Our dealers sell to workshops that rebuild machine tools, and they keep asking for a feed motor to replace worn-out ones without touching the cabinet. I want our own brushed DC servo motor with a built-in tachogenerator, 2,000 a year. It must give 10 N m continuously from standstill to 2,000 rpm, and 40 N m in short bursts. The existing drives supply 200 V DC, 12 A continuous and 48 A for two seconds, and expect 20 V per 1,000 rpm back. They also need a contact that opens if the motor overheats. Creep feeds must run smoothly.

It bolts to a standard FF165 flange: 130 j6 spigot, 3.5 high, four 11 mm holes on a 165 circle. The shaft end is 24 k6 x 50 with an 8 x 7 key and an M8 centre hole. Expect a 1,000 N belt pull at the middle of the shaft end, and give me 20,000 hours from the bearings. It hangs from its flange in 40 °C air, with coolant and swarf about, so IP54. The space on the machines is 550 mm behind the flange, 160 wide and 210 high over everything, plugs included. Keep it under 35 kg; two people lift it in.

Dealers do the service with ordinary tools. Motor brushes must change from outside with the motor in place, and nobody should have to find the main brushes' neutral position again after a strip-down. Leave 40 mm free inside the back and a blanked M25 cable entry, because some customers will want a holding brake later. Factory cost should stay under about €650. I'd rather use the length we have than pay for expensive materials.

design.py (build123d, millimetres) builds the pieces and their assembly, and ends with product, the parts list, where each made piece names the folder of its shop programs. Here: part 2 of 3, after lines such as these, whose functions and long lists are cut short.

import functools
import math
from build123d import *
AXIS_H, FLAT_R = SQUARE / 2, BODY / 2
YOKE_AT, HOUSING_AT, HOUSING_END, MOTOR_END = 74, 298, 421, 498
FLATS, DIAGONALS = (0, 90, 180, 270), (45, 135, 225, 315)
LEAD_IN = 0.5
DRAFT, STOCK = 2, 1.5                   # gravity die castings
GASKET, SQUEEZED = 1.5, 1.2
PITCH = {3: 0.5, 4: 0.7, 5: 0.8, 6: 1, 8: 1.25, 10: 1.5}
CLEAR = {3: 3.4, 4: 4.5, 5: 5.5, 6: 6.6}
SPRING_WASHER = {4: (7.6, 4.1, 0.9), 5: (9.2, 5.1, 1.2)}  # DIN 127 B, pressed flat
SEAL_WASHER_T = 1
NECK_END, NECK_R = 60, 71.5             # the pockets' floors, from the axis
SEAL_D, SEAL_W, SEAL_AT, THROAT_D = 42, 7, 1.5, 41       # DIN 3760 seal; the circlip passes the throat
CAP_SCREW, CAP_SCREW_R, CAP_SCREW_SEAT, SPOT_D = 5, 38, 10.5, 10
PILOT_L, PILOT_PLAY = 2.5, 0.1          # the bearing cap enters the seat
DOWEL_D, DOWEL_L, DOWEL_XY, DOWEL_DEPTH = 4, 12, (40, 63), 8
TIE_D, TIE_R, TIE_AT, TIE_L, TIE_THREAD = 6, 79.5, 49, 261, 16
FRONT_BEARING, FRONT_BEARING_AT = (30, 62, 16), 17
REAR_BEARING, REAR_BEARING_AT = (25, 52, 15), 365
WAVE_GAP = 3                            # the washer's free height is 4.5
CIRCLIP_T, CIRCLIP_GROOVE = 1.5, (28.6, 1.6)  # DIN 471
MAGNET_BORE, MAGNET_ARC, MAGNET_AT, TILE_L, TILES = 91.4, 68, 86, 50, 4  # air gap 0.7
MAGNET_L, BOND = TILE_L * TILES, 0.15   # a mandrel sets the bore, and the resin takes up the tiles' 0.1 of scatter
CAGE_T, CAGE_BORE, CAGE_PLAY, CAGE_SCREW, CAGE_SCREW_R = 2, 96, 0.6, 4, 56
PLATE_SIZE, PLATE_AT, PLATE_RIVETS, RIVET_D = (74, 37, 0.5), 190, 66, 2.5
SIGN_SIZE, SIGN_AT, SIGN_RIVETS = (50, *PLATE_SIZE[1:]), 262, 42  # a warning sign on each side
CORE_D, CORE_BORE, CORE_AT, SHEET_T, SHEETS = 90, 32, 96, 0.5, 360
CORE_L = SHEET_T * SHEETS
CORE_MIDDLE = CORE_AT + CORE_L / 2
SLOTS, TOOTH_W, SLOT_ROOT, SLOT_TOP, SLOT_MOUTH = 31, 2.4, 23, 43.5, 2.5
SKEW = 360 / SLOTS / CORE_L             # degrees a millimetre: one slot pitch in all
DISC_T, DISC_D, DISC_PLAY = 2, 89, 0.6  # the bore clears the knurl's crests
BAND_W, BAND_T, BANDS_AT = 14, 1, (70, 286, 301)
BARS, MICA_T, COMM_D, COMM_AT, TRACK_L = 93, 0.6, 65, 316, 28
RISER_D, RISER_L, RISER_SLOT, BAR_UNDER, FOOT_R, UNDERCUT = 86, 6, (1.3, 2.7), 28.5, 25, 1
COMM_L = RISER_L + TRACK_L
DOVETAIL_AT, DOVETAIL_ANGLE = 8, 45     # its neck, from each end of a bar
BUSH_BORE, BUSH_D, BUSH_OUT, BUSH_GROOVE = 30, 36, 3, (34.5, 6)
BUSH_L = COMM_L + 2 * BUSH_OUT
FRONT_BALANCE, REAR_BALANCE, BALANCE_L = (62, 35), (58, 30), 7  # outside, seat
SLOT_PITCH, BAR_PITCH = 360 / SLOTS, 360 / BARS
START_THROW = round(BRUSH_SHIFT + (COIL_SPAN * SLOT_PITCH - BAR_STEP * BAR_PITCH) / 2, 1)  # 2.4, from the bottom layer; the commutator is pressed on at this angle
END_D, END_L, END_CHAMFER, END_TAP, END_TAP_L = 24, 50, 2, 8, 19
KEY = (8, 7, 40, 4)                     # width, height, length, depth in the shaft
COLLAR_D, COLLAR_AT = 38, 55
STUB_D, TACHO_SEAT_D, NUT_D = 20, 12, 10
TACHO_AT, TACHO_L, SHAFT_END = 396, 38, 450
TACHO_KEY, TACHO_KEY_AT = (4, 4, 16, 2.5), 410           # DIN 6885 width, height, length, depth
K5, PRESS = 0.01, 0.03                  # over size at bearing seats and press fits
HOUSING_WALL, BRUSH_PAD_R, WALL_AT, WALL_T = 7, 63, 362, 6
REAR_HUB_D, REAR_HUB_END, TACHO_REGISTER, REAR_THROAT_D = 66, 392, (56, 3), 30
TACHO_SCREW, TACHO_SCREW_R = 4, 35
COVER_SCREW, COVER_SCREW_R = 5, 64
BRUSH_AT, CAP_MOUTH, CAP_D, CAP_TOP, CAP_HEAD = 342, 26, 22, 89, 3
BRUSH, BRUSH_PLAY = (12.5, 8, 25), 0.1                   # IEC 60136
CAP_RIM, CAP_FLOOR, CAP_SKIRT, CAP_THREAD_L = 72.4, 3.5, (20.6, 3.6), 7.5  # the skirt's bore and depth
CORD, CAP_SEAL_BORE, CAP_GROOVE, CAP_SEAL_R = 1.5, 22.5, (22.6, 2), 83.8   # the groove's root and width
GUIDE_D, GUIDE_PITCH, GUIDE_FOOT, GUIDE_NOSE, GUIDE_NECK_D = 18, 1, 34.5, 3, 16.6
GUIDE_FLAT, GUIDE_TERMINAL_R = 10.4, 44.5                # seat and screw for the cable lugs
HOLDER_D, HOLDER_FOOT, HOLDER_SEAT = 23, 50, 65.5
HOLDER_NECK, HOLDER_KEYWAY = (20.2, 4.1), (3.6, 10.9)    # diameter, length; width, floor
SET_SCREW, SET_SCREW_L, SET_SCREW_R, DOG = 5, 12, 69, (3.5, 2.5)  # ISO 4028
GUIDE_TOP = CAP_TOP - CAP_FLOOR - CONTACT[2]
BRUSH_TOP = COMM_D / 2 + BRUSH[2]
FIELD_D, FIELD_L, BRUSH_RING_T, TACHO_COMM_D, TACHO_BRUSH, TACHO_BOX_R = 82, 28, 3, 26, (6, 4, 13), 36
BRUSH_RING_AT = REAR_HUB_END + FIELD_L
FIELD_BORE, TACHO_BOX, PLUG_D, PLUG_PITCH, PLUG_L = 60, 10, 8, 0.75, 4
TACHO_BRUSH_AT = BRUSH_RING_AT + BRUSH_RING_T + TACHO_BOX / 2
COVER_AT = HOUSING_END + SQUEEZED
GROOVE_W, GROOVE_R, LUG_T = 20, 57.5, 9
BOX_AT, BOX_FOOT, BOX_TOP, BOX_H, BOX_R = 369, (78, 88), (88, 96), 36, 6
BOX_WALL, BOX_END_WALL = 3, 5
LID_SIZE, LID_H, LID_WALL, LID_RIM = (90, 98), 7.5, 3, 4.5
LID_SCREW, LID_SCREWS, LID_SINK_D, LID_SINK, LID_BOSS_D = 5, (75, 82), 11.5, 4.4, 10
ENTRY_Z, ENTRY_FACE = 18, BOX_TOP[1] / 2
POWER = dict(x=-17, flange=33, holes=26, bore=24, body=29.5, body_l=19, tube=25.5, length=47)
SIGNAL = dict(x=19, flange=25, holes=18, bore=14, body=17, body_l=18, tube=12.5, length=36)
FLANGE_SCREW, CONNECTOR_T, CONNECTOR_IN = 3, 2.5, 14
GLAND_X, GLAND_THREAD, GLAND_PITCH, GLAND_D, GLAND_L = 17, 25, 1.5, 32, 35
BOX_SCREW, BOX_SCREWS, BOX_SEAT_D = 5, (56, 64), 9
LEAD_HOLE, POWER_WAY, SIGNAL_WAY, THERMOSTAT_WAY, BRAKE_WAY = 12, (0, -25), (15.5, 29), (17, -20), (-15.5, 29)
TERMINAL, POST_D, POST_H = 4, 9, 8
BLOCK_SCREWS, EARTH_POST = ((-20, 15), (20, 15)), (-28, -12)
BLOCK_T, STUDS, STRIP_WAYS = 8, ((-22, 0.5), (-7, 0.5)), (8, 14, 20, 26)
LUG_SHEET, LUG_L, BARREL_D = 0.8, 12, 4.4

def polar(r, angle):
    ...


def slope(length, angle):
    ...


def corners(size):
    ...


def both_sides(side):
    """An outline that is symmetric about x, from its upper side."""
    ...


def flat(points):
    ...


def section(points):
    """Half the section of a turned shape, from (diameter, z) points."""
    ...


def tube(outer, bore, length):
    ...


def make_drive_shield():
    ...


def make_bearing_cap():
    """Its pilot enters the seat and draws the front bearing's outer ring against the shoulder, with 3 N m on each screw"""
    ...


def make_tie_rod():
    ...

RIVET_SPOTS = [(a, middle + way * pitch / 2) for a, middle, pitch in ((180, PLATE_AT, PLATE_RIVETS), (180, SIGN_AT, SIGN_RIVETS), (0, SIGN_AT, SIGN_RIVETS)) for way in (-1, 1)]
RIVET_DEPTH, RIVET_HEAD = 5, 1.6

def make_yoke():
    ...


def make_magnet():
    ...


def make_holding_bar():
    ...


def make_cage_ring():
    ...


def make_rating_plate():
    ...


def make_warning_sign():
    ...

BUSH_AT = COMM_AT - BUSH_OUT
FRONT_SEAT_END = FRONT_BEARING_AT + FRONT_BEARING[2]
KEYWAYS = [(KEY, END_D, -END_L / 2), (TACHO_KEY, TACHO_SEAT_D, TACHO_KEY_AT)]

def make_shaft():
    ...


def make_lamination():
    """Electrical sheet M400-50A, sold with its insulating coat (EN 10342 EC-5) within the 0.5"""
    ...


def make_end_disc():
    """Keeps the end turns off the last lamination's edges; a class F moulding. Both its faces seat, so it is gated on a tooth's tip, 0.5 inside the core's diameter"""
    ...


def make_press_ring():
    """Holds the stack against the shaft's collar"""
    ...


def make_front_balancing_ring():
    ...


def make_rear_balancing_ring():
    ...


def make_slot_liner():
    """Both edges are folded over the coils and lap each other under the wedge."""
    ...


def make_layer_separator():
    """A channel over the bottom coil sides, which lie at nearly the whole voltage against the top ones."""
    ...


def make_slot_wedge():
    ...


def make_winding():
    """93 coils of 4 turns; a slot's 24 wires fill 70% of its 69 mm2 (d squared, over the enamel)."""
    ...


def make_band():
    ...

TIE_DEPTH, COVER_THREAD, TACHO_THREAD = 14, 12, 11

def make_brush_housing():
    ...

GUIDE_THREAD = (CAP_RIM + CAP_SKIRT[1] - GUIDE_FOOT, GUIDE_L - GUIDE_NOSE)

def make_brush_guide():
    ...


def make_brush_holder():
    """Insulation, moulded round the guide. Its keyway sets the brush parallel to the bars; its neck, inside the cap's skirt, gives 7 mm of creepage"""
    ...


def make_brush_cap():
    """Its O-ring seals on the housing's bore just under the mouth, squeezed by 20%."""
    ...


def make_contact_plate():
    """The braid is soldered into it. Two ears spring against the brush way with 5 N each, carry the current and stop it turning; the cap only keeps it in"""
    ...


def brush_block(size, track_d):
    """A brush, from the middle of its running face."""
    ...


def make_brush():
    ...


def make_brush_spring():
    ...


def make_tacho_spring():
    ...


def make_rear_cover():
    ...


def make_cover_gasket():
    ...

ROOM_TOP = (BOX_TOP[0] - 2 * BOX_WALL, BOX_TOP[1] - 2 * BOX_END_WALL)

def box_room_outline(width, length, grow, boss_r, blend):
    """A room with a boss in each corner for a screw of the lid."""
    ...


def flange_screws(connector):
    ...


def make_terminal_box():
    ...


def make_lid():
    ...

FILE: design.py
def lid_gasket_outline():
    with BuildSketch() as sheet:
        RectangleRounded(*BOX_TOP, BOX_R)
        add(box_room_outline(ROOM_TOP[0] - 1, ROOM_TOP[1], 1, LID_BOSS_D / 2 + 1, 1), mode=Mode.SUBTRACT)
        with GridLocations(*LID_SCREWS, 2, 2):
            Circle(CLEAR[LID_SCREW] / 2, mode=Mode.SUBTRACT)
    return sheet.sketch


def make_lid_gasket():
    with BuildPart() as gasket:
        extrude(lid_gasket_outline(), GASKET)
    return gasket.part


BOX_WINDOW = [size + BOX_SEAT_D + 1 for size in BOX_SCREWS]


def box_gasket_outline():
    """A narrow frame, so that the rubber has room to spread; the box's seats locate it at its corners"""
    with BuildSketch() as sheet:
        RectangleRounded(*BOX_FOOT, BOX_R - 1)
        RectangleRounded(*BOX_WINDOW, (BOX_SEAT_D + 1) / 2, mode=Mode.SUBTRACT)
    return sheet.sketch


def make_box_gasket():
    with BuildPart() as gasket:
        extrude(box_gasket_outline(), GASKET)
    return gasket.part


# ---------------------------------------------------------------- bought units

def bar_outline(undercut=0):
    """A commutator bar with its riser and dovetail, as (along the shaft, from the axis)."""
    track, riser = COMM_D / 2 - undercut, RISER_D / 2 - undercut
    neck, foot = DOVETAIL_AT, DOVETAIL_AT - slope(BAR_UNDER - FOOT_R, 90 - DOVETAIL_ANGLE)
    return [(0, BAR_UNDER), (neck, BAR_UNDER), (foot, FOOT_R), (COMM_L - foot, FOOT_R), (COMM_L - neck, BAR_UNDER), (COMM_L, BAR_UNDER),
            (COMM_L, track), (RISER_L, track), (RISER_L, riser), (0, riser)]


def bar_section(foot, top):
    """The drawn copper profile, a wedge that leaves parallel gaps for the mica, as (from the axis, across)."""
    half = math.pi / BARS
    return both_sides([(r, round(r * math.tan(half) - MICA_T / 2 / math.cos(half), 3)) for r in (foot, top)])


def make_commutator_bar():
    """As finished: the track is skimmed on the wound armature, and the riser's slot takes two wires, one on the other."""
    width, depth = RISER_SLOT
    with BuildPart() as bar:
        extrude(flat(bar_section(FOOT_R - 0.5, RISER_D / 2 + 0.5)), COMM_L, dir=(0, 0, 1))
        add(bar_ring(), mode=Mode.INTERSECT)
        with Locations((RISER_D / 2, 0, 0)):
            Box(2 * depth, width, 4 * RISER_L, mode=Mode.SUBTRACT)
    return bar.part


def make_mica():
    """Parallel sheet, as undercut."""
    with BuildPart() as mica:
        with BuildSketch(Plane.XZ):
            Polygon(*[(r, z) for z, r in bar_outline(UNDERCUT)], align=None)
        extrude(amount=MICA_T / 2, both=True)
    return mica.part


def bar_ring():
    """Bars and mica together; the hub is moulded into their dovetails."""
    with BuildPart() as ring:
        revolve(section([(2 * r, z) for z, r in bar_outline()]), Axis.Z)
    return ring.part


def make_commutator_bush():
    middle, (root, width) = BUSH_L / 2, BUSH_GROOVE
    with BuildPart() as bush:
        add(tube(BUSH_D, BUSH_BORE, BUSH_L))
        chamfer(bush.edges().filter_by(GeomType.CIRCLE).group_by(SortBy.RADIUS)[0], LEAD_IN)
        revolve(section([(root, middle - width / 2), (BUSH_D, middle - width / 2), (BUSH_D, middle + width / 2), (root, middle + width / 2)]), Axis.Z, mode=Mode.SUBTRACT)
    return bush.part


def make_commutator_hub():
    with BuildPart() as hub:
        add(tube(2 * BAR_UNDER, BUSH_GROOVE[0], COMM_L))
        add(bar_ring(), mode=Mode.SUBTRACT)
        with Locations((0, 0, -BUSH_OUT)):
            add(make_commutator_bush(), mode=Mode.SUBTRACT)
    return hub.part


def flange_outline(size):
    with BuildSketch() as flange:
        RectangleRounded(size["flange"], size["flange"], 3)
        with GridLocations(size["holes"], size["holes"], 2, 2):
            Circle(CLEAR[FLANGE_SCREW] / 2, mode=Mode.SUBTRACT)
    return flange.sketch


def make_connector_gasket(size):
    with BuildPart() as gasket:
        extrude(flange_outline(size), GASKET)
        Hole(size["bore"] / 2)
    return gasket.part


def make_connector(size, pins, pin_d):
    """Square-flange receptacle with a keyed mouth; z points away from the box."""
    tip, mouth, floor = size["length"], size["tube"] - 2.4, size["length"] - 15
    with BuildPart() as connector:
        extrude(flange_outline(size), CONNECTOR_T)
        body, end, stub = size["body"], size["body_l"], size["bore"] - 1
        revolve(section([(0, 3 - CONNECTOR_IN), (stub, 3 - CONNECTOR_IN), (stub, 0), (body, 0), (body, end - 3.5), (body + 1, end - 3), (body + 1, end - 0.5), (body, end),
                         (body - 1.6, end), (body - 1.6, end - 2), (size["tube"], end - 2), (size["tube"], tip - 0.6), (size["tube"] - 1.2, tip), (mouth, tip), (mouth, floor), (0, floor)]), Axis.Z)
        with BuildSketch(Plane.XY.offset(floor)):
            with Locations(*pins):
                Circle(pin_d / 2)
            with Locations((0, mouth / 2)):
                Rectangle(1.6, 1.6)
        extrude(amount=9)
        with BuildSketch(Plane.XY.offset(-CONNECTOR_IN)):
            with Locations(*pins):
                Circle(pin_d / 2 + 0.6)
        extrude(amount=3)
    return connector.part


def make_gland():
    with BuildPart() as gland:
        with BuildSketch():
            RegularPolygon(15, 6, major_radius=False)
        extrude(amount=6)
        with BuildSketch(Plane.XZ) as dome:
            with Locations((GLAND_D / 4, (GLAND_L + 9) / 2)):
                Rectangle(GLAND_D / 2, GLAND_L - 9)
            fillet(dome.vertices().group_by(Axis.X)[-1].sort_by(Axis.Y)[-1], 3)
        revolve(axis=Axis.Z)
        revolve(section([(0, -7), (GLAND_THREAD, -7), (GLAND_THREAD, 10), (0, 10)]), Axis.Z)
        # the way for the cable, shut by its blanking plug
        revolve(section([(0, -7), (18, -7), (18, GLAND_L - 8), (0, GLAND_L - 8)]), Axis.Z, mode=Mode.SUBTRACT)
        with Locations((0, 0, GLAND_L)):
            Hole(8.5, 3)
    return gland.part


STRIP_Y, STRIP_H, STUD_SEAT = (-4, 9), 11, 4


def make_terminal_block():
    with BuildPart() as block:
        with BuildSketch():
            with Locations((0, 8)):
                RectangleRounded(60, 24, 2)
            with Locations(*BLOCK_SCREWS, *STUDS):
                Circle(CLEAR[TERMINAL] / 2, mode=Mode.SUBTRACT)
        extrude(amount=BLOCK_T)
        with BuildSketch():
            with Locations(*STUDS):
                RegularPolygon(3.55, 6, major_radius=False)
        extrude(amount=STUD_SEAT, mode=Mode.SUBTRACT)
        with BuildSketch(Plane.XY.offset(BLOCK_T)):
            with Locations((sum(STRIP_WAYS) / 4, sum(STRIP_Y) / 2)):
                Rectangle(24, STRIP_Y[1] - STRIP_Y[0])
        extrude(amount=STRIP_H)
        with Locations(*[(x, sum(STRIP_Y) / 2 + y, BLOCK_T + STRIP_H) for x in STRIP_WAYS for y in (-3, 3)]):
            Hole(2, 2)
    return block.part


def make_cable_lug():
    with BuildPart() as lug:
        with BuildSketch():
            Circle(TERMINAL)
            Rectangle(LUG_L - 1, BARREL_D, align=(Align.MIN, Align.CENTER))
            Circle(TERMINAL / 2 + 0.15, mode=Mode.SUBTRACT)
        extrude(amount=LUG_SHEET)
        with Locations((LUG_L - 2.5, 0, BARREL_D / 2 + 0.05)):
            Cylinder(BARREL_D / 2, 5, rotation=(0, 90, 0))
    return lug.part


BUSH_DEPTH, BUSH_LIP, LEAD_BUSH_D = 13, 1.5, 13.2
LEAD_BUSH = [(0, -BUSH_DEPTH), (LEAD_HOLE - 1, -BUSH_DEPTH), (LEAD_BUSH_D, 3 - BUSH_DEPTH), (LEAD_BUSH_D, 0), (LEAD_BUSH_D + 2, 0), (LEAD_BUSH_D + 2, BUSH_LIP), (0, BUSH_LIP)]
POWER_D, POWER_HOLES = 3.2, ((-2.2, 0), (2.2, 0))
SIGNAL_D, SIGNAL_HOLES = 1.3, ((-2, 0), (2, 0))


def make_brake_plug():
    """Shuts the hole for a brake's leads until a lead bush takes its place"""
    with BuildPart() as plug:
        revolve(section(LEAD_BUSH), Axis.Z)
    return plug.part


def make_lead_bush(lead_d, holes):
    """Grips each lead and keeps the brushes' dust from the terminals"""
    with BuildPart() as bush:
        revolve(section(LEAD_BUSH), Axis.Z)
        with Locations(*holes):
            Hole(lead_d / 2)
    return bush.part


def room_r(station):
    """From the axis to a flat wall of the commutator room."""
    return FLAT_R - HOUSING_WALL + 1 - slope(station - HOUSING_AT + STOCK, DRAFT)


LINK_AT, LINK_RADII, CLIP_ANGLES = 320, (53, 58.5), (0, 180, 270)
CLIP_R = room_r(LINK_AT)


def make_link_clip():
    """Keeps the brush links off the commutator"""
    with BuildPart() as clip:
        Box(12, 12, 2, align=(Align.CENTER, Align.CENTER, Align.MIN))
        Box(7, 5, CLIP_R - LINK_RADII[0] + 3.5, align=(Align.CENTER, Align.CENTER, Align.MIN))
        with BuildSketch(Plane.XZ):
            with Locations(*[(0, CLIP_R - r) for r in LINK_RADII]):
                Circle(POWER_D / 2 + 0.5)
        extrude(amount=5, both=True, mode=Mode.SUBTRACT)
    return clip.part


THERMOSTAT_AT, THERMOSTAT_H, THERMOSTAT_STEM = 308, 16, 7


def make_thermostat():
    """Its insulating stem holds it off the housing, in the air that the rear end turns throw out, 4 mm from their band"""
    foot, can, can_at = 14, 11, THERMOSTAT_H - 5
    with BuildPart() as thermostat:
        revolve(section([(0, 0), (foot, 0), (foot, 2), (THERMOSTAT_STEM, 2), (THERMOSTAT_STEM, can_at), (can, can_at), (can, THERMOSTAT_H), (0, THERMOSTAT_H)]), Axis.Z)
        fillet(thermostat.edges().group_by(Axis.Z)[-1], 1)
    return thermostat.part


def make_tacho_armature():
    core, comm = 44, TACHO_COMM_D
    with BuildPart() as armature:
        revolve(section([(TACHO_SEAT_D, LEAD_IN), (TACHO_SEAT_D + 1, 0), (STUB_D, 0), (STUB_D, 2), (36, 2), (39, 6), (core, 6), (core, 19), (39, 19), (36, 23), (comm, 24), (comm, TACHO_L - 2), (STUB_D, TACHO_L - 2), (STUB_D, TACHO_L), (TACHO_SEAT_D, TACHO_L)]), Axis.Z)
        with BuildSketch(Plane.XY.offset(6)):
            with PolarLocations(core / 2, 21):
                Rectangle(3, 1.6)
        extrude(amount=13, mode=Mode.SUBTRACT)
        with BuildSketch():
            Rectangle(TACHO_KEY[0] + 0.02, TACHO_SEAT_D / 2 + 1.8, align=(Align.CENTER, Align.MIN))
        extrude(amount=TACHO_L, mode=Mode.SUBTRACT)
    return armature.part


def make_tacho_field_ring():
    spigot, depth = TACHO_REGISTER[0] - 0.03, TACHO_REGISTER[1] - 0.5
    with BuildPart() as ring:
        revolve(section([(48, -depth), (spigot - 1, -depth), (spigot, LEAD_IN - depth), (spigot, 0), (FIELD_D, 0), (FIELD_D, FIELD_L), (FIELD_BORE, FIELD_L), (FIELD_BORE, 4), (48, 4)]), Axis.Z)
        with BuildSketch(Plane.XY.offset(9)):
            with PolarLocations(24, 4):
                Rectangle(11, 21)
            Circle(22.5, mode=Mode.SUBTRACT)
        extrude(amount=15)
        with PolarLocations(TACHO_SCREW_R, 4):
            Hole(CLEAR[TACHO_SCREW] / 2)
    return ring.part


def make_tacho_brush_ring():
    """Four brass boxes, open outward, on a laminate ring; opposite ones are linked. It turns on its pilot, and the slots set the neutral zone."""
    height, width, inner = TACHO_BRUSH[0], TACHO_BRUSH[1], TACHO_COMM_D / 2 + 3
    with BuildPart() as ring:
        with BuildSketch():
            Circle(FIELD_D / 2)
            Circle(inner, mode=Mode.SUBTRACT)
            with PolarLocations(TACHO_SCREW_R, 4):
                SlotOverall(9, CLEAR[TACHO_SCREW], rotation=90, mode=Mode.SUBTRACT)
        extrude(amount=BRUSH_RING_T)
        pilot = FIELD_BORE - PILOT_PLAY
        revolve(section([(pilot - 6, 0), (pilot, 0), (pilot, LEAD_IN - PILOT_L), (pilot - 2 * LEAD_IN, -PILOT_L), (pilot - 6, -PILOT_L)]), Axis.Z)
        middle, end = TACHO_BRUSH_AT - BRUSH_RING_AT, TACHO_BOX_R + PLUG_L
        with Locations((0, 0, middle)):
            with PolarLocations((inner + end) / 2, 4, 45):
                Box(end - inner, TACHO_BOX, TACHO_BOX)
            with PolarLocations(TACHO_BOX_R / 2, 4, 45):
                Box(TACHO_BOX_R, width + BRUSH_PLAY, height + BRUSH_PLAY, mode=Mode.SUBTRACT)
        with Locations(*[Rot(0, 0, angle) * Location((end, 0, middle), (0, 90, 0)) for angle in DIAGONALS]):
            Hole(PLUG_D / 2, PLUG_L + 1.2)
    return ring.part


def make_tacho_brush_cap():
    with BuildPart() as cap:
        revolve(section([*shank(PLUG_D, PLUG_L), (TACHO_BOX - 0.5, 0), (TACHO_BOX - 0.5, 2), (0, 2)]), Axis.Z)
        with Locations((0, 0, 2)):
            Box(TACHO_BOX, 1.2, 2.4, mode=Mode.SUBTRACT)
    return cap.part


def make_bearing(size):
    """The inner ring with its row of balls as one bead, and the outer ring with its seals"""
    bore, outside, width = size
    land, pitch, ball = bore + 0.32 * (outside - bore), (bore + outside) / 2, 0.29 * (outside - bore)
    rings = []
    for low, high, group, play, mode in ((bore, land, 0, 0, Mode.ADD), (land + 0.2, outside, -1, 0.02, Mode.SUBTRACT)):
        with BuildPart() as ring:
            add(tube(high, low, width))
            chamfer(ring.edges().filter_by(GeomType.CIRCLE).group_by(SortBy.RADIUS)[group], 0.6)
            with BuildSketch(Plane.XZ):
                with Locations((pitch / 2, width / 2)):
                    RegularPolygon(ball / 2 + play, 8, major_radius=False, rotation=22.5)
            revolve(axis=Axis.Z, mode=mode)
        rings.append(ring.part)
    return rings


def make_wave_washer():
    sheet, waves = 0.8, 3
    rise = (WAVE_GAP - sheet) / 2
    rims = [Edge.make_spline([Vector(*polar(d / 2, a), rise * (1 + math.cos(math.radians(waves * a)))) for a in range(0, 360, 10)], periodic=True) for d in (43, REAR_BEARING[1] - 1)]
    with BuildPart() as washer:
        add(Solid.extrude(Face.make_surface_from_curves(*rims), (0, 0, sheet)))
    return washer.part


def make_circlip():
    with BuildPart() as clip:
        with BuildSketch():
            with Locations((0.7, 0)):
                Circle(17.2)
            with Locations((-17, 0)):
                RectangleRounded(5, 11, 2)
            Circle(CIRCLIP_GROOVE[0] / 2, mode=Mode.SUBTRACT)
            with Locations((-17, 0)):
                Rectangle(10, 2, mode=Mode.SUBTRACT)
                with GridLocations(0, 6.4, 1, 2):
                    Circle(1, mode=Mode.SUBTRACT)
        extrude(amount=CIRCLIP_T)
    return clip.part


def make_shaft_seal():
    lip, outer = FRONT_BEARING[0] - 0.3, SEAL_D + 0.2
    with BuildPart() as seal:
        revolve(section([(lip + 1.5, 0), (outer, 0), (outer, SEAL_W - 0.6), (outer - 1, SEAL_W), (outer - 3, SEAL_W), (outer - 3, 1.6), (lip + 4, 1.6), (lip + 3.4, SEAL_W - 1), (lip + 1.2, SEAL_W - 1), (lip, SEAL_W - 2.5)]), Axis.Z)
    return seal.part


def make_o_ring():
    with BuildPart() as ring:
        Torus((CAP_SEAL_BORE + CORD) / 2, CORD / 2)
    return ring.part


def make_key(size):
    width, height, length, _ = size
    with BuildPart() as key:
        with BuildSketch():
            SlotOverall(length, width, rotation=90)
        extrude(amount=height)
        chamfer(key.edges().group_by(Axis.Z)[-1], 0.3)
    return key.part


def shank(d, length):
    point = 0.12 * d
    return [(0, -length), (d - 2 * point, -length), (d, point - length), (d, 0)]


def make_cap_screw(d, length):
    head, key = {4: (7, 3), 5: (8.5, 4)}[d]
    with BuildPart() as screw:
        revolve(section([*shank(d, length), (head, 0), (head, 0.9 * d), (0.9 * head, d), (0, d)]), Axis.Z)
        with BuildSketch(Plane.XY.offset(d)):
            RegularPolygon(key / 2, 6, major_radius=False)
        extrude(amount=-0.55 * d, mode=Mode.SUBTRACT)
    return screw.part


def make_pan_screw(d, length):
    head, height = {3: (5.6, 2.4), 4: (8, 3.1)}[d]
    with BuildPart() as screw:
        revolve(section([*shank(d, length), (head, 0), (head, 0.45 * height), (0.85 * head, 0.8 * height), (0.6 * head, height), (0, height)]), Axis.Z)
        with BuildSketch(Plane.XY.offset(height)):
            Rectangle(d, d / 4)
            Rectangle(d / 4, d)
        extrude(amount=-0.55 * height, mode=Mode.SUBTRACT)
    return screw.part


def make_terminal_screw(d, length):
    """Its spring washer is captive, so that none can drop on the commutator; from the washer's face."""
    outer, _, thickness = SPRING_WASHER[d]
    with BuildPart() as screw:
        Cylinder(outer / 2, thickness, align=(Align.CENTER, Align.CENTER, Align.MIN))
        with Locations((0, 0, thickness)):
            add(make_pan_screw(d, length))
    return screw.part


def make_slotted_screw(d, length):
    head, height = 1.7 * d, 0.66 * d
    with BuildPart() as screw:
        revolve(section([*shank(d, length), (head, 0), (head, height - 0.5), (head - 1, height), (0, height)]), Axis.Z)
        with Locations((0, 0, height)):
            Box(head, 1.2, 2.6, mode=Mode.SUBTRACT)
    return screw.part


def make_set_screw():
    """From the tip of its dog."""
    dog, dog_l = DOG
    with BuildPart() as screw:
        revolve(section([(0, 0), (dog, 0), (dog, dog_l), (SET_SCREW, dog_l + 0.7), (SET_SCREW, SET_SCREW_L - 0.5), (SET_SCREW - 1, SET_SCREW_L), (0, SET_SCREW_L)]), Axis.Z)
        with BuildSketch(Plane.XY.offset(SET_SCREW_L)):
            RegularPolygon(SET_SCREW / 4, 6, major_radius=False)
        extrude(amount=-3, mode=Mode.SUBTRACT)
    return screw.part


def make_nut(d, flats, height):
    with BuildPart() as nut:
        with BuildSketch():
            RegularPolygon(flats / 2, 6, major_radius=False)
        extrude(amount=height)
        edge = 0.12 * height
        revolve(section([(d, 0), (flats, 0), (1.16 * flats, edge), (1.16 * flats, height - edge), (flats, height), (d, height)]), Axis.Z, mode=Mode.INTERSECT)
    return nut.part


def make_hex_bolt(d, length):
    with BuildPart() as bolt:
        add(make_nut(d, 7, 2.8))
        revolve(section([*shank(d, length), (d, 2.8), (0, 2.8)]), Axis.Z)
    return bolt.part


def make_lock_nut(d, flats, body, height):
    with BuildPart() as nut:
        add(make_nut(d, flats, body))
        revolve(section([(d, body), (0.94 * flats, body), (0.94 * flats, height - 0.8), (0.8 * flats, height), (d, height)]), Axis.Z)
    return nut.part


def make_dowel():
    with BuildPart() as dowel:
        Cylinder((DOWEL_D + K5) / 2, DOWEL_L, align=(Align.CENTER, Align.CENTER, Align.MIN))
        chamfer(dowel.edges().filter_by(GeomType.CIRCLE), 0.4)
    return dowel.part


def make_drive_rivet():
    with BuildPart() as rivet:
        revolve(section([*shank(RIVET_D + 0.04, RIVET_DEPTH), (4.6, 0), (4.2, 0.9), (2.4, RIVET_HEAD - 0.1), (0, RIVET_HEAD)]), Axis.Z)
    return rivet.part


# ---------------------------------------------------------------- places

MOTOR = Pos(0, 0, AXIS_H) * Rot(-90, 0, 0) * Rot(0, 0, 180)
BOX = Pos(0, BOX_AT, AXIS_H + FLAT_R + SQUEEZED)
GLAND = BOX * Location((GLAND_X, ENTRY_FACE, ENTRY_Z), (-90, 0, 0))
FLIP = Rot(180, 0, 0)
SUNK = (GASKET - SQUEEZED) / 2


def at(station, angle=0, r=0):
    """On the axis or r off it; angle 0 is the -x side, 90 the top."""
    return MOTOR * Pos(0, 0, station) * Rot(0, 0, angle) * Pos(r, 0, 0)


def radial(station, angle, r):
    """The same, with z pointing outward."""
    return at(station, angle, r) * Rot(0, 90, 0)


def in_stack(station, thickness):
    return at(station, SKEW * (station + thickness / 2 - CORE_MIDDLE))


def in_commutator(k):
    return at(COMM_AT, START_THROW + k * BAR_PITCH)


def on_wall(station, angle):
    """On a flat wall of the commutator room, with z pointing inward."""
    return radial(station, angle, room_r(station)) * Rot(0, 180 - DRAFT, 0)


def on_guide(angle, out=0):
    """At a brush guide's terminal, with z toward the drive end and y round the axis."""
    return at(BRUSH_AT - GUIDE_FLAT - out, angle, GUIDE_TERMINAL_R) * Rot(0, 180, 0)


def in_keyway(key, seat, station):
    return at(station) * Location((0, seat / 2 - key[3], 0), (-90, 0, 0))


def on_front(x, z, out=0):
    """On a connector's gasket, with z pointing away from the box."""
    return BOX * Location((x, -ENTRY_FACE - SQUEEZED - out, z), (90, 0, 0))


def way(place, direction=(0, 0, 1)):
    return [round(v, 4) for v in Vector(direction).transform(Plane(place).reverse_transform, is_direction=True)]


def point(place, local=(0, 0, 0), direction=(0, 0, 1)):
    """A point of a cable, with the way it runs there."""
    return ["stator", [round(v, 2) for v in (place * Pos(local)).position], way(place, direction)]


if __name__ == "__main__":
    POWER_PINS, SIGNAL_PINS = ((-4.5, 3), (4.5, 3), (0, -5.5)), ((-2, -2), (-2, 2), (2, 2), (2, -2))
    NUT_H, WASHER_4, WASHER_5, FLAT_WASHER = 3.2, SPRING_WASHER[4][2], SPRING_WASHER[5][2], 0.8
    BLOCK_TOP, LID_SEAT, RING_TOP = POST_H + BLOCK_T, BOX_H + SQUEEZED + LID_H - LID_SINK, BRUSH_RING_AT + BRUSH_RING_T
    LUGS_MEET = BLOCK_TOP + NUT_H + LUG_SHEET
    # A first nut holds each stud; the lugs lie back to back on it, the motor's lead below and the connector's above
    motor_lugs = [BOX * Pos(*xy, LUGS_MEET) * Rot(0, 0, turn) * FLIP for xy, turn in zip(STUDS, (-56, -70))]
    supply_lugs = [BOX * Pos(*xy, LUGS_MEET) * Rot(0, 0, turn) for xy, turn in zip(STUDS, (-90, -100))]
    earth_lug = BOX * Pos(*EARTH_POST, POST_H) * Rot(0, 0, -55)
    # Each guide has a link's lug, and on it the supply's lug (upper guides) or a plain washer (lower ones)
    link_lugs = [on_guide(a) * Rot(0, 0, 90 * side) for a, side in zip(DIAGONALS, (-1, 1, 1, -1))]
    feed_lugs = [on_guide(a, LUG_SHEET) * Rot(0, 0, 90 * side) for a, side in zip(DIAGONALS, (1, -1))]
    # Seats of the spring washers
    cover_seats = [at(COVER_AT + LUG_T, a, COVER_SCREW_R) for a in FLATS]
    box_seats = [BOX * Pos(*xy, BOX_WALL) for xy in corners(BOX_SCREWS)]
    lid_seats = [BOX * Pos(*xy, LID_SEAT) * Rot(0, 0, 45) for xy in corners(LID_SCREWS)]
    block_seats = [BOX * Pos(*xy, BLOCK_TOP) for xy in BLOCK_SCREWS]
    stud_seats = [BOX * Pos(*xy, LUGS_MEET + LUG_SHEET) for xy in STUDS]
    earth_seat = BOX * Pos(*EARTH_POST, POST_H + LUG_SHEET)

    front_inner, front_outer = make_bearing(FRONT_BEARING)
    rear_inner, rear_outer = make_bearing(REAR_BEARING)
    lamination, end_disc, liner, separator, wedge, band = make_lamination(), make_end_disc(), make_slot_liner(), make_layer_separator(), make_slot_wedge(), make_band()
    bar, mica, magnet, holding_bar, cage_ring, tie_rod = make_commutator_bar(), make_mica(), make_magnet(), make_holding_bar(), make_cage_ring(), make_tie_rod()
    guide, holder, brush, brush_spring, contact_plate, o_ring, brush_cap = make_brush_guide(), make_brush_holder(), make_brush(), make_brush_spring(), make_contact_plate(), make_o_ring(), make_brush_cap()
    tacho_brush, tacho_spring, lug, rivet = brush_block(TACHO_BRUSH, TACHO_COMM_D), make_tacho_spring(), make_cable_lug(), make_drive_rivet()
    bearing_screw, cover_screw, box_screw, tacho_screw = make_cap_screw(CAP_SCREW, 35), make_cap_screw(COVER_SCREW, 20), make_cap_screw(BOX_SCREW, 12), make_cap_screw(TACHO_SCREW, 40)
    cage_screw, block_screw, connector_screw, lid_screw = make_pan_screw(CAGE_SCREW, 10), make_pan_screw(TERMINAL, 16), make_pan_screw(FLANGE_SCREW, 8), make_slotted_screw(LID_SCREW, 16)
    tie_washer, tie_nut, terminal_nut, stud = tube(11, 6.2, SEAL_WASHER_T), make_lock_nut(TIE_D, 10, 5.2, 7), make_nut(TERMINAL, 7, NUT_H), make_hex_bolt(TERMINAL, 16)
    washer_4, washer_5, seal_washer, ring_washer, clip = tube(*SPRING_WASHER[4]), tube(*SPRING_WASHER[5]), tube(9, 5.2, SEAL_WASHER_T), tube(9, 4.3, FLAT_WASHER), make_link_clip()
    dowel, set_screw, guide_screw, tacho_cap, signal_bush = make_dowel(), make_set_screw(), make_terminal_screw(TERMINAL, 6), make_tacho_brush_cap(), make_lead_bush(SIGNAL_D, SIGNAL_HOLES)
    warning_sign = make_warning_sign()

    assembly = Compound(children=[
        at(0) * make_drive_shield(),  # Drive shield-1
        at(YOKE_AT) * make_yoke(),  # Yoke-1
        at(HOUSING_AT) * make_brush_housing(),  # Brush housing-1
        at(HOUSING_END - SUNK) * make_cover_gasket(),  # Cover gasket-1
        at(COVER_AT) * make_rear_cover(),  # Rear cover-1
        *[seat * washer_5 for seat in (*cover_seats, *box_seats, *lid_seats)],  # Lock washer
        *[seat * Pos(0, 0, WASHER_5) * cover_screw for seat in cover_seats],  # Cover screw
        *[at(TIE_AT, a, TIE_R) * tie_rod for a in DIAGONALS],  # Tie rod
        *[at(NECK_END, a, TIE_R) * FLIP * tie_washer for a in DIAGONALS],  # Tie washer
        *[at(NECK_END - SEAL_WASHER_T, a, TIE_R) * Rot(180, 0, 30) * tie_nut for a in DIAGONALS],  # Tie nut
        *[at(z) * Pos(*DOWEL_XY) * dowel for z in (YOKE_AT + DOWEL_DEPTH - 1 - DOWEL_L, HOUSING_AT - DOWEL_DEPTH + 1)],  # Dowel
        radial(PLATE_AT, 180, FLAT_R) * make_rating_plate(),  # Rating plate-1
        *[radial(SIGN_AT, a, FLAT_R) * warning_sign for a in (180, 0)],  # Warning sign
        *[radial(z, a, FLAT_R + PLATE_SIZE[2]) * rivet for a, z in RIVET_SPOTS],  # Drive rivet
        *[at(MAGNET_AT + k * TILE_L, a - MAGNET_ARC / 2) * magnet for k in range(TILES) for a in FLATS],  # Magnet
        *[at(MAGNET_AT, a) * holding_bar for a in DIAGONALS],  # Holding bar
        *[at(z) * cage_ring for z in (MAGNET_AT - CAGE_T, MAGNET_AT + MAGNET_L)],  # Cage ring
        *[at(z, a, CAGE_SCREW_R) * turn * cage_screw for z, turn in ((MAGNET_AT - CAGE_T, FLIP), (MAGNET_AT + MAGNET_L + CAGE_T, Pos())) for a in DIAGONALS],  # Cage screw
        at(SEAL_AT) * make_shaft_seal(),  # Shaft seal-1
        at(FRONT_BEARING_AT) * front_outer,  # Front bearing outer-1
        at(FRONT_SEAT_END) * make_bearing_cap(),  # Bearing cap-1
        *[at(CAP_SCREW_SEAT, a, CAP_SCREW_R) * FLIP * seal_washer for a in FLATS],  # Sealing washer
        *[at(CAP_SCREW_SEAT - SEAL_WASHER_T, a, CAP_SCREW_R) * FLIP * bearing_screw for a in FLATS],  # Bearing screw
        at(REAR_BEARING_AT) * rear_outer,  # Rear bearing outer-1
        at(REAR_BEARING_AT + REAR_BEARING[2]) * make_wave_washer(),  # Wave washer-1
        *[radial(BRUSH_AT, a, GUIDE_FOOT) * guide for a in DIAGONALS],  # Brush guide
        *[radial(BRUSH_AT, a, HOLDER_FOOT) * holder for a in DIAGONALS],  # Brush holder
        *[radial(BRUSH_AT, a, COMM_D / 2) * brush for a in DIAGONALS],  # Brush
        *[radial(BRUSH_AT, a, BRUSH_TOP) * brush_spring for a in DIAGONALS],  # Brush spring
        *[radial(BRUSH_AT, a, GUIDE_TOP) * contact_plate for a in DIAGONALS],  # Contact plate
        *[radial(BRUSH_AT, a, CAP_SEAL_R) * o_ring for a in DIAGONALS],  # Cap seal
        *[radial(BRUSH_AT, a, CAP_RIM) * brush_cap for a in DIAGONALS],  # Brush cap
        *[at(BRUSH_AT - HOLDER_KEYWAY[1], a, SET_SCREW_R) * FLIP * set_screw for a in DIAGONALS],  # Holder screw
        *[on_guide(a, LUG_SHEET) * ring_washer for a in DIAGONALS[2:]],  # Guide washer
        *[on_guide(a, 2 * LUG_SHEET) * guide_screw for a in DIAGONALS],  # Guide screw
        *[on_wall(LINK_AT, a) * clip for a in CLIP_ANGLES],  # Link clip
        on_wall(THERMOSTAT_AT, 90) * make_thermostat(),  # Thermostat-1
        at(REAR_HUB_END) * make_tacho_field_ring(),  # Tacho field ring-1
        at(BRUSH_RING_AT) * make_tacho_brush_ring(),  # Tacho brush ring-1
        *[radial(TACHO_BRUSH_AT, a, TACHO_COMM_D / 2) * tacho_brush for a in DIAGONALS],  # Tacho brush
        *[radial(TACHO_BRUSH_AT, a, TACHO_COMM_D / 2 + TACHO_BRUSH[2]) * tacho_spring for a in DIAGONALS],  # Tacho spring
        *[radial(TACHO_BRUSH_AT, a, TACHO_BOX_R + PLUG_L) * tacho_cap for a in DIAGONALS],  # Tacho brush cap
        *[at(RING_TOP, a, TACHO_SCREW_R) * ring_washer for a in FLATS],  # Brush ring washer
        *[at(RING_TOP + FLAT_WASHER, a, TACHO_SCREW_R) * tacho_screw for a in FLATS],  # Tacho screw
        BOX * Pos(0, 0, -SQUEEZED - SUNK) * make_box_gasket(),  # Box gasket-1
        BOX * make_terminal_box(),  # Terminal box-1
        *[seat * Pos(0, 0, WASHER_5) * box_screw for seat in box_seats],  # Box screw
        BOX * Pos(*POWER_WAY, BOX_WALL) * make_lead_bush(POWER_D, POWER_HOLES),  # Lead bush-1
        BOX * Pos(*BRAKE_WAY, BOX_WALL) * make_brake_plug(),  # Brake plug-1
        *[BOX * Pos(*xy, BOX_WALL) * signal_bush for xy in (SIGNAL_WAY, THERMOSTAT_WAY)],  # Signal lead bush

        BOX * Pos(0, 0, POST_H) * make_terminal_block(),  # Terminal block-1
        *[BOX * Pos(*xy, POST_H + STUD_SEAT) * FLIP * stud for xy in STUDS],  # Terminal stud
        *[seat * washer_4 for seat in (*block_seats, *stud_seats, earth_seat)],  # Terminal washer
        *[seat * Pos(0, 0, WASHER_4) * block_screw for seat in block_seats],  # Block screw
        *[place * lug for place in (*motor_lugs, *supply_lugs, earth_lug, *link_lugs, *feed_lugs)],  # Cable lug
        *[BOX * Pos(*xy, z) * terminal_nut for z in (BLOCK_TOP, LUGS_MEET + LUG_SHEET + WASHER_4) for xy in STUDS],  # Terminal nut
        earth_seat * Pos(0, 0, WASHER_4) * make_pan_screw(TERMINAL, 20),  # Earth screw-1
        on_front(POWER["x"], ENTRY_Z, -SQUEEZED - SUNK) * make_connector_gasket(POWER),  # Power gasket-1
        on_front(SIGNAL["x"], ENTRY_Z, -SQUEEZED - SUNK) * make_connector_gasket(SIGNAL),  # Signal gasket-1
        on_front(POWER["x"], ENTRY_Z) * make_connector(POWER, POWER_PINS, 2.4),  # Power connector-1
        on_front(SIGNAL["x"], ENTRY_Z) * make_connector(SIGNAL, SIGNAL_PINS, 1),  # Signal connector-1
        *[on_front(*xz, CONNECTOR_T) * connector_screw for size in (POWER, SIGNAL) for xz in flange_screws(size)],  # Connector screw
        GLAND * Pos(0, 0, -SUNK) * tube(GLAND_THREAD + 5, GLAND_THREAD, GASKET),  # Gland washer-1
        GLAND * Pos(0, 0, SQUEEZED) * make_gland(),  # Cable gland-1
        BOX * Pos(0, 0, BOX_H - SUNK) * make_lid_gasket(),  # Lid gasket-1
        BOX * Pos(0, 0, BOX_H + SQUEEZED) * make_lid(),  # Lid-1
        *[seat * Pos(0, 0, WASHER_5) * lid_screw for seat in lid_seats],  # Lid screw
        at(0) * make_shaft(),  # Shaft-1
        in_keyway(*KEYWAYS[0]) * make_key(KEY),  # Key-1
        in_keyway(*KEYWAYS[1]) * make_key(TACHO_KEY),  # Tacho key-1
        at(FRONT_BEARING_AT - CIRCLIP_T) * make_circlip(),  # Circlip-1
        at(FRONT_BEARING_AT) * front_inner,  # Front bearing inner-1
        at(REAR_BEARING_AT) * rear_inner,  # Rear bearing inner-1
        at(CORE_AT + CORE_L + DISC_T) * make_press_ring(),  # Press ring-1
        at(COLLAR_AT - BALANCE_L) * make_front_balancing_ring(),  # Front balancing ring-1
        at(BUSH_AT + BUSH_L) * make_rear_balancing_ring(),  # Rear balancing ring-1
        *[in_stack(z, DISC_T) * end_disc for z in (CORE_AT - DISC_T, CORE_AT + CORE_L)],  # End disc
        *[in_stack(CORE_AT + k * SHEET_T, SHEET_T) * lamination for k in range(SHEETS)],  # Lamination
        *[at(CORE_MIDDLE, k * SLOT_PITCH) * liner for k in range(SLOTS)],  # Slot liner
        *[at(CORE_MIDDLE, k * SLOT_PITCH) * separator for k in range(SLOTS)],  # Layer separator
        *[at(CORE_MIDDLE, k * SLOT_PITCH) * wedge for k in range(SLOTS)],  # Slot wedge
        at(CORE_MIDDLE) * make_winding(),  # Winding-1
        *[at(z) * band for z in BANDS_AT],  # Band
        at(BUSH_AT) * make_commutator_bush(),  # Commutator bush-1
        at(COMM_AT) * make_commutator_hub(),  # Commutator hub-1
        *[in_commutator(k) * bar for k in range(BARS)],  # Commutator bar
        *[in_commutator(k + 0.5) * mica for k in range(BARS)],  # Mica
        at(TACHO_AT) * make_tacho_armature(),  # Tacho armature-1
        at(TACHO_AT + TACHO_L) * tube(20, 10.5, 2),  # Tacho washer-1
        at(TACHO_AT + TACHO_L + 2) * make_lock_nut(NUT_D, 16, 8.4, 11.4),  # Tacho nut-1
    ])

    def copies(name, count=1, first=1):
        return [f"{name}-{k}" for k in range(first, first + count)]

    def put(names, direction=None, travel=0, **more):
        step = {"put": [names] if isinstance(names, str) else names, **more}
        return {**step, "from": list(direction), "travel": travel} if direction else step

    def male(d, length, pitch=None, start=0):
        return {"male": True, "d": d, "pitch": pitch or PITCH[d], "from": [0, 0, start], "to": [0, 0, start + length]}

    def female(d, length, pitch=None, start=0):
        return {**male(d, length, pitch, start), "male": False}

    def made(folder, material, finish, **more):
        return {"folder": folder, "material": material, "finish": finish, **more}

    def bought(name, material, finish, grams, **more):
        return {"bought": name, "material": material, "finish": finish, "grams": grams, **more}

    def lead(d, colour, *points):
        return {"d": d, "finish": f"{colour} plastic", "through": list(points)}

    FRONT, REAR, UP, DOWN = (0, -1, 0), (0, 1, 0), (0, 0, 1), (0, 0, -1)
    GREEN = "#62905f paint"
    COMMUTATOR = "moulded commutator 65 x 30 x 34, 93 drawn copper bars with slit risers, 0.6 mica, track 0.6 over size for skimming"
    FRONT_BALL, REAR_BALL = [f"ball bearing {code}-2RS C3, {bore} x {outside} x {width}, FKM seals, high-temperature motor grease"
                             for code, (bore, outside, width) in ((6206, FRONT_BEARING), (6205, REAR_BEARING))]
    OUTWARD = [way(radial(0, a, 0)) for a in DIAGONALS]

    def barrel(place, sense):
        return point(place, (LUG_L, 0, BARREL_D / 2), (sense, 0, 0))

    def pin(size, xy):
        return point(on_front(size["x"], ENTRY_Z), (*xy, -CONNECTOR_IN), DOWN)

    def through_bush(xy, hole):
        return [point(BOX * Pos(*xy, BOX_WALL), (*hole, z), DOWN) for z in (BUSH_LIP, -BUSH_DEPTH)]

    def mid_bend(start, end):
        """The middle of a cable's quarter turn from level to downward."""
        a, b = Vector(start[1]), Vector(end[1])
        corner = Vector(b.X, b.Y, a.Z)
        level = (corner - a).normalized()
        return point(Pos(corner + (Vector(DOWN) - level) * (a.Z - b.Z) * (1 - math.sqrt(0.5))), direction=(level + Vector(DOWN)).normalized())

    def brush_lead(k):
        """From a stud, down through the roof, to the upper brush guide on its side."""
        start, (top, foot) = barrel(motor_lugs[k], 1), through_bush(POWER_WAY, POWER_HOLES[k])
        return [start, mid_bend(start, top), top, foot, barrel(feed_lugs[k], -1)]

    def link(k, sense):
        """From an upper brush guide, through two clips and in front of the next guide, to the opposite one."""
        arc = [point(at(LINK_AT, DIAGONALS[k] + sense * turn, LINK_RADII[k]), direction=(0, sense, 0)) for turn in (45, 90, 135)]
        return [barrel(link_lugs[k], 1), *arc, barrel(link_lugs[k + 2], -1)]

    def tacho_lead(k, side):
        """From the terminal strip down into the rear room, to the side of an upper brush box."""
        bend = point(at(TACHO_BRUSH_AT - 9, 100 - 6 * side, 48), direction=(-0.3, -0.3 * side, 1))
        box = point(at(TACHO_BRUSH_AT, DIAGONALS[k], TACHO_BOX_R - 3), (0, side * TACHO_BOX / 2, 0), (0, -side, 0))
        return [point(BOX, (STRIP_WAYS[k], STRIP_Y[1], BLOCK_TOP + 7), REAR), *through_bush(SIGNAL_WAY, SIGNAL_HOLES[k]), bend, box]

    def thermostat_lead(k):
        """From the terminal strip down into the commutator room, and forward under its roof."""
        x = SIGNAL_HOLES[k][0]
        under_roof = point(BOX, (THERMOSTAT_WAY[0] + x, THERMOSTAT_WAY[1] - 6, -BUSH_DEPTH - 3), FRONT)
        stem = point(on_wall(THERMOSTAT_AT, 90), (THERMOSTAT_STEM / 2 - 0.3, x / 2, THERMOSTAT_H / 2), (-1, 0, 0))
        return [point(BOX, (STRIP_WAYS[2 + k], STRIP_Y[0], BLOCK_TOP + 3), FRONT), *through_bush(THERMOSTAT_WAY, SIGNAL_HOLES[k]), under_roof, stem]

    bushes = ["Lead bush-1", *copies("Signal lead bush", 2), "Brake plug-1"]
    sheets = copies("Lamination", SHEETS)
    stack = ["End disc-1", *sheets, "End disc-2", "Press ring-1"]
    balancing_rings = ["Front balancing ring-1", "Rear balancing ring-1"]
    bars, micas, bands = copies("Commutator bar", BARS), copies("Mica", BARS), copies("Band", len(BANDS_AT))
    commutator = ["Commutator bush-1", "Commutator hub-1", *bars, *micas]
    liners, separators, wedges = copies("Slot liner", SLOTS), copies("Layer separator", SLOTS), copies("Slot wedge", SLOTS)

    product = {
        "name": "DC servo motor",
        "yearly": 2000,
        # The motor is painted whole, so joint faces and screw seats stay bare and carry the earth; here each piece is masked and painted alone
        "pieces": {
            "Drive shield": made("drive_shield", "aluminium A356", GREEN),
            "Bearing cap": made("bearing_cap", "structural steel S355", "zinc steel"),
            "Yoke": made("yoke", "ductile iron", GREEN),
            "Holding bar": made("holding_bar", "aluminium 6063-T6", "aluminium"),
            "Cage ring": made("cage_ring", "aluminium 5052-H32", "aluminium"),
            "Tie rod": made("tie_rod", "steel C45", "blackened steel", threads=[male(TIE_D, TIE_THREAD), male(TIE_D, -TIE_THREAD, start=TIE_L)]),
            "Rating plate": made("rating_plate", "aluminium 5052-H32", "aluminium"),
            "Brush housing": made("brush_housing", "aluminium A356", GREEN,
                                  threads=[{**female(TIE_D, 0), "from": [*polar(TIE_R, a), 0], "to": [*polar(TIE_R, a), TIE_DEPTH]} for a in DIAGONALS]),
            "Brush guide": made("brush_guide", "brass C360", "brass", threads=[male(GUIDE_D, GUIDE_THREAD[1] - GUIDE_THREAD[0], GUIDE_PITCH, GUIDE_THREAD[0])]),
            "Brush holder": made("brush_holder", "bakelite", "black plastic"),
            "Brush spring": made("brush_spring", "stainless steel 304", "stainless steel"),
            "Contact plate": made("contact_plate", "phosphor bronze", "tin", flexible=True),
            "Brush cap": made("brush_cap", "PBT-GF30 V0", "#62905f plastic", threads=[female(GUIDE_D, CAP_THREAD_L, GUIDE_PITCH, CAP_SKIRT[1])]),
            "Tacho spring": made("tacho_spring", "stainless steel 304", "stainless steel"),
            "Rear cover": made("rear_cover", "aluminium A380", GREEN),
            "Cover gasket": made("cover_gasket", "rubber NBR", "black rubber"),
            "Terminal box": made("terminal_box", "aluminium A380", GREEN),
            "Box gasket": made("box_gasket", "rubber NBR", "black rubber"),
            "Lid": made("lid", "aluminium A380", GREEN),
            "Lid gasket": made("lid_gasket", "rubber NBR", "black rubber"),
            "Shaft": made("shaft", "steel C45", "steel"),
            "Lamination": made("lamination", "electrical steel M400-50A", "steel"),
            "End disc": made("end_disc", "PPS-GF40", "#b08a48 plastic"),
            "Press ring": made("press_ring", "free-cutting steel 11SMnPb30", "steel"),
            "Front balancing ring": made("front_balancing_ring", "free-cutting steel 11SMnPb30", "steel"),
            "Rear balancing ring": made("rear_balancing_ring", "free-cutting steel 11SMnPb30", "steel"),
            "Commutator bar": bought(COMMUTATOR, "copper", "copper", 3.5),
            "Commutator bush": bought(COMMUTATOR, "steel", "steel", 94),
            "Commutator hub": bought(COMMUTATOR, "bakelite", "#4a2a1a plastic", 72),
            "Mica": bought(COMMUTATOR, "mica", "#cfc6ae plastic", 0.35),
            "Winding": bought("enamelled copper winding wire 1.32 mm class F, 210 m, wound in place and impregnated", "copper", "copper", 2600),
            "Slot liner": bought("aramid slot insulation paper 0.2 mm", "aramid paper", "#e8dfc0 plastic", 1.8, flexible=True),
            "Layer separator": bought("aramid insulation strip 8 x 0.2", "aramid paper", "#e8dfc0 plastic", 0.3, flexible=True),
            "Slot wedge": bought("glass laminate slot wedge strip 6.2 x 1", "glass laminate", "#8a8f4a plastic", 2.2, flexible=True),
            "Band": bought("resin glass banding tape 14 mm", "glass tape", "#d8cfa0 plastic", 6),
            "Magnet": bought("strontium ferrite arc magnet 121.7 x 91.4 x 49.8, 68 degrees, 0.37 T, 300 kA/m", "ferrite", "#38383c plastic", 231),
            "Brush": bought("carbon brush 8 x 12.5 x 25 with copper braid, 12 A", "graphite", "#2c2c2e plastic", 6),
            "Tacho armature": bought("hollow-shaft DC tachogenerator armature, 12 mm bore, 20 V per 1000 rpm", "steel", "copper", 150),
            "Tacho field ring": bought("tachogenerator field ring, four AlNiCo poles", "steel", "blackened steel", 300),
            "Tacho brush ring": bought("tachogenerator brush ring with four linked holders", "phenolic laminate", "#6a4020 plastic", 70,
                                       threads=[{**female(PLUG_D, 0, PLUG_PITCH), **{end: [*polar(TACHO_BOX_R + r, a), TACHO_BRUSH_AT - BRUSH_RING_AT] for end, r in (("from", PLUG_L), ("to", -1))}} for a in DIAGONALS]),
            "Tacho brush cap": bought("slotted brush holder cap M8 x 0.75", "brass", "brass", 2.5, threads=[male(PLUG_D, -PLUG_L, PLUG_PITCH)]),
            "Tacho brush": bought("silver-graphite brush 6 x 4 x 13", "graphite", "#58585a plastic", 1.2),
            "Thermostat": bought("bimetal thermostat 125 C on an insulating stem, 250 V 2.5 A, normally closed", "steel", "stainless steel", 4),
            "Front bearing inner": bought(FRONT_BALL, "bearing steel", "steel", 100),
            "Front bearing outer": bought(FRONT_BALL, "bearing steel", "steel", 100),
            "Rear bearing inner": bought(REAR_BALL, "bearing steel", "steel", 65),
            "Rear bearing outer": bought(REAR_BALL, "bearing steel", "steel", 65),
            "Wave washer": bought("wave spring washer 51 x 43 x 0.8 for a 6205 bearing, free height 4.5, 200 N", "spring steel", "blackened steel", 3, flexible=True),
            "Circlip": bought("circlip DIN 471 30 x 1.5", "spring steel", "blackened steel", 3.3, flexible=True),
            "Shaft seal": bought("radial shaft seal DIN 3760 A 30 x 42 x 7 FKM, greased", "rubber FKM", "black rubber", 7),
            "Cap seal": {"bought": "ORING 22.5x1.5"},
            "Key": bought("parallel key DIN 6885 A 8 x 7 x 40", "steel C45", "steel", 17),
            "Tacho key": bought("parallel key DIN 6885 A 4 x 4 x 16", "steel C45", "steel", 2),
            "Dowel": {"bought": "ISO2338 4x12"},
            "Drive rivet": bought("round head grooved pin ISO 8746 2.5 x 5", "steel", "zinc steel", 0.3),
            "Warning sign": bought("hot-surface warning sign ISO 7010 W017, printed aluminium 50 x 37 x 0.5, two 2.8 holes", "aluminium 5052-H32", "#f2c200 paint", 2.5),
            "Power connector": bought("circular connector, square-flange receptacle, 3 pins, 500 V 25 A (50 A peak)", "brass", "nickel", 95, inside="black plastic"),
            "Signal connector": bought("circular connector, square-flange receptacle, 4 pins, 250 V 5 A", "brass", "nickel", 30, inside="black plastic"),
            "Power gasket": bought("receptacle flange gasket 33 x 33 x 1.5", "rubber NBR", "black rubber", 0.8),
            "Signal gasket": bought("receptacle flange gasket 25 x 25 x 1.5", "rubber NBR", "black rubber", 0.6),
            "Gland washer": bought("sealing washer 25 x 30 x 1.5", "rubber NBR", "black rubber", 0.3),
            "Cable gland": bought("cable gland M25 x 1.5 with blanking plug, for the brake option", "PA6", "black plastic", 22, threads=[male(GLAND_THREAD, -7, GLAND_PITCH)]),
            "Terminal block": bought("motor terminal block for two M4 studs, 500 V 25 A, with four signal ways", "bakelite", "#d9d2bd plastic", 32),
            "Terminal stud": {"bought": "ISO4017 M4x16", "finish": "brass"},
            "Cable lug": bought("ring terminal DIN 46234 M4, 2.5 mm2", "copper", "tin", 1),
            "Lead bush": bought("rubber grommet sleeve for a 12 mm hole, sealing two leads of 3.2", "rubber NBR", "black rubber", 2),
            "Signal lead bush": bought("rubber grommet sleeve for a 12 mm hole, sealing two leads of 1.3", "rubber NBR", "black rubber", 2),
            "Brake plug": bought("rubber blanking plug for a 12 mm hole", "rubber NBR", "black rubber", 2),
            "Lid screw": bought("slotted cheese head screw ISO 1207 M5x16", "steel", GREEN, 3.4, threads=[male(LID_SCREW, -16)]),
            # Bearing, cage, holder, tacho and connector screws and the tie rods are set with sealing threadlocker, which no join states
            "Bearing screw": {"bought": "ISO4762 M5x35", "finish": "blackened steel"},
            "Cover screw": {"bought": "ISO4762 M5x20"},
            "Box screw": {"bought": "ISO4762 M5x12"},
            "Tacho screw": {"bought": "ISO4762 M4x40"},
            "Cage screw": {"bought": "ISO7045 M4x10"},
            "Block screw": {"bought": "ISO7045 M4x16"},
            "Earth screw": {"bought": "ISO7045 M4x20"},
            "Guide screw": bought("pan head screw M4x6 with captive spring washer DIN 6900-3", "steel", "nickel", 1.7, threads=[male(TERMINAL, WASHER_4 - 6)]),
            "Guide washer": {"bought": "ISO7089 M4", "finish": "brass"},
            "Holder screw": bought("dog point set screw ISO 4028 M5x12", "steel", "blackened steel", 1.2, threads=[male(SET_SCREW, SET_SCREW_L - DOG[1], start=DOG[1])]),
            "Connector screw": {"bought": "ISO7045 M3x8", "finish": "blackened steel"},
            "Tie washer": bought("bonded sealing washer 6.2 x 11 x 1", "steel", GREEN, 0.5),
            "Tie nut": {"bought": "ISO7040 M6", "finish": GREEN},
            "Sealing washer": bought("sealing ring DIN 7603 A 5 x 9 x 1", "copper", "copper", 0.4),
            "Lock washer": bought("split lock washer DIN 127 B5", "spring steel", "zinc steel", 0.4),
            "Terminal washer": bought("split lock washer DIN 127 B4", "spring steel", "zinc steel", 0.2),
            "Brush ring washer": {"bought": "ISO7089 M4"},
            "Link clip": bought("bond-on cable saddle 12 x 12 for two leads of 3.2", "PA6-GF30", "white plastic", 0.8),
            "Terminal nut": {"bought": "ISO4032 M4", "finish": "brass"},
            "Tacho washer": {"bought": "ISO7089 M10"},
            "Tacho nut": {"bought": "ISO7040 M10"},
        },
        # The brushes slide 10 mm in their guides as they wear; they count to the stator
        "bodies": {
            "stator": ["Drive shield-1", "Yoke-1", "Brush housing-1"],
            "rotor": ["Shaft-1", "Key-1", "Tacho key-1", "Circlip-1", "Front bearing inner-1", "Rear bearing inner-1", *stack, *balancing_rings, *liners, *separators, *wedges, "Winding-1", *bands,
                      *commutator, "Tacho armature-1", "Tacho washer-1", "Tacho nut-1"],
        },
        # The registers of the yoke are closed with flange sealant, which no join states
        "joins": [
            *[[name, "Shaft-1", "press"] for name in (*sheets, "Press ring-1", *balancing_rings, "Commutator bush-1", "Front bearing inner-1", "Rear bearing inner-1", "Key-1", "Tacho key-1")],
            # impregnating resin
            *[[name, "Winding-1", "glue"] for name in (*liners, *separators, *bands)],
            *[[wedge_name, liner_name, "glue"] for wedge_name, liner_name in zip(wedges, liners)],
            ["End disc-1", "Shaft-1", "glue"], ["End disc-2", "Press ring-1", "glue"],
            *[[name, "Winding-1", "solder"] for name in bars],
            *[[name, "Yoke-1", "glue"] for name in copies("Magnet", 4 * TILES)],
            *[[f"Holding bar-{k}", f"Magnet-{k}", "glue"] for k in range(1, 5)],
            *[[f"Brush holder-{k}", f"Brush guide-{k}", "overmould"] for k in range(1, 5)],
            *[[name, "Brush housing-1", "glue"] for name in (*copies("Brush holder", 4), *copies("Link clip", 3), "Thermostat-1")],
            *[[name, "Yoke-1", "press"] for name in (*copies("Dowel", 2), *copies("Drive rivet", 6))],
            *[[name, "Terminal box-1", "press"] for name in bushes],
            ["Shaft seal-1", "Drive shield-1", "press"],
        ],
        "joints": [{"name": "shaft", "type": "hinge", "on": "stator", "moves": "rotor", "at": [0, FRONT_BEARING_AT, AXIS_H], "axis": list(FRONT)}],
        # 744 conductors, 4 poles of 3.8 mWb, two paths: 0.90 N m/A and 0.66 ohm; 11.4 A at 10 N m, 198 V at 2,000 rpm, 48 A peak
        # Hot, at 10 N m and 2,000 rpm in 40 C air: 0.76 N m/A, 13.6 A, 185 W in the copper and 290 W in all; frame 98 C, winding 146 C (class F: 155)
        "drives": [{"joint": "shaft", "by": ["Magnet-1", "Winding-1"], "rated": 10, "peak": 40, "speed": 12000, "brake": False}],
        # a pulley or coupling half on the shaft end
        "tools": [{"on": "Shaft-1", "at": [0, -END_L / 2, AXIS_H], "payload_kg": 2}],
        # Armature rail: from the machine's drive, 0 to 200 V DC, 12 A (48 A peak); power connector, studs A1 and A2, 2.5 mm2 to the screw terminals of
        #   the upper brush guides, links to the lower ones, contact plates, braids, brushes, commutator, winding. The drive holds the fuses and the
        #   current limit; its I2t limit (12 A lasting, 48 A for 2 s) guards the turning winding against short overloads, and its contactor is the stop.
        # Earth: power connector's third pin to the earth screw, which is tapped into the housing and clamps lug, box and housing metal to metal.
        # Tachogenerator: 20 V per 1,000 rpm, under 10 mA, to the drive's speed input; strip ways 1 and 2, signal connector.
        # Thermostat: opens at 125 C in the armature's air (winding about 155 C in lasting overload); in the drive's 24 V enable circuit; strip ways 3 and 4, signal connector.
        # All leads are motor wire with class H insulation.
        "cables": [
            lead(POWER_D, "red", pin(POWER, POWER_PINS[0]), barrel(supply_lugs[0], -1)),
            lead(POWER_D, "black", pin(POWER, POWER_PINS[1]), barrel(supply_lugs[1], -1)),
            lead(POWER_D, "#9bb52a", pin(POWER, POWER_PINS[2]), barrel(earth_lug, -1)),
            lead(POWER_D, "red", *brush_lead(0)),
            lead(POWER_D, "black", *brush_lead(1)),
            lead(POWER_D, "red", *link(0, -1)),
            lead(POWER_D, "black", *link(1, 1)),
            # each braid is 12 mm longer, coiled inside its spring, so that the brush can follow its wear
            *[{"d": 1.6, "finish": "copper", "through": [point(radial(BRUSH_AT, a, r)) for r in (BRUSH_TOP + 3, GUIDE_TOP)]} for a in DIAGONALS],
            *[lead(SIGNAL_D, colour, pin(SIGNAL, xy), point(BOX, (x, STRIP_Y[0], BLOCK_TOP + 7), REAR)) for colour, xy, x in zip(("brown", "blue", "white", "white"), SIGNAL_PINS, STRIP_WAYS)],
            lead(SIGNAL_D, "brown", *tacho_lead(0, 1)),
            lead(SIGNAL_D, "blue", *tacho_lead(1, -1)),
            *[lead(SIGNAL_D, "white", *thermostat_lead(k)) for k in range(2)],
        ],
        "order": [
            # the bearing is clamped in the shield on the bench, where its cap lies open
            {"group": "drive end", "steps": [
                put("Drive shield-1"),
                put(["Front bearing inner-1", "Front bearing outer-1"], REAR, 70),
                put("Bearing cap-1", REAR, 55),
                *[put(copies(name, 4), FRONT, 55) for name in ("Sealing washer", "Bearing screw")]]},
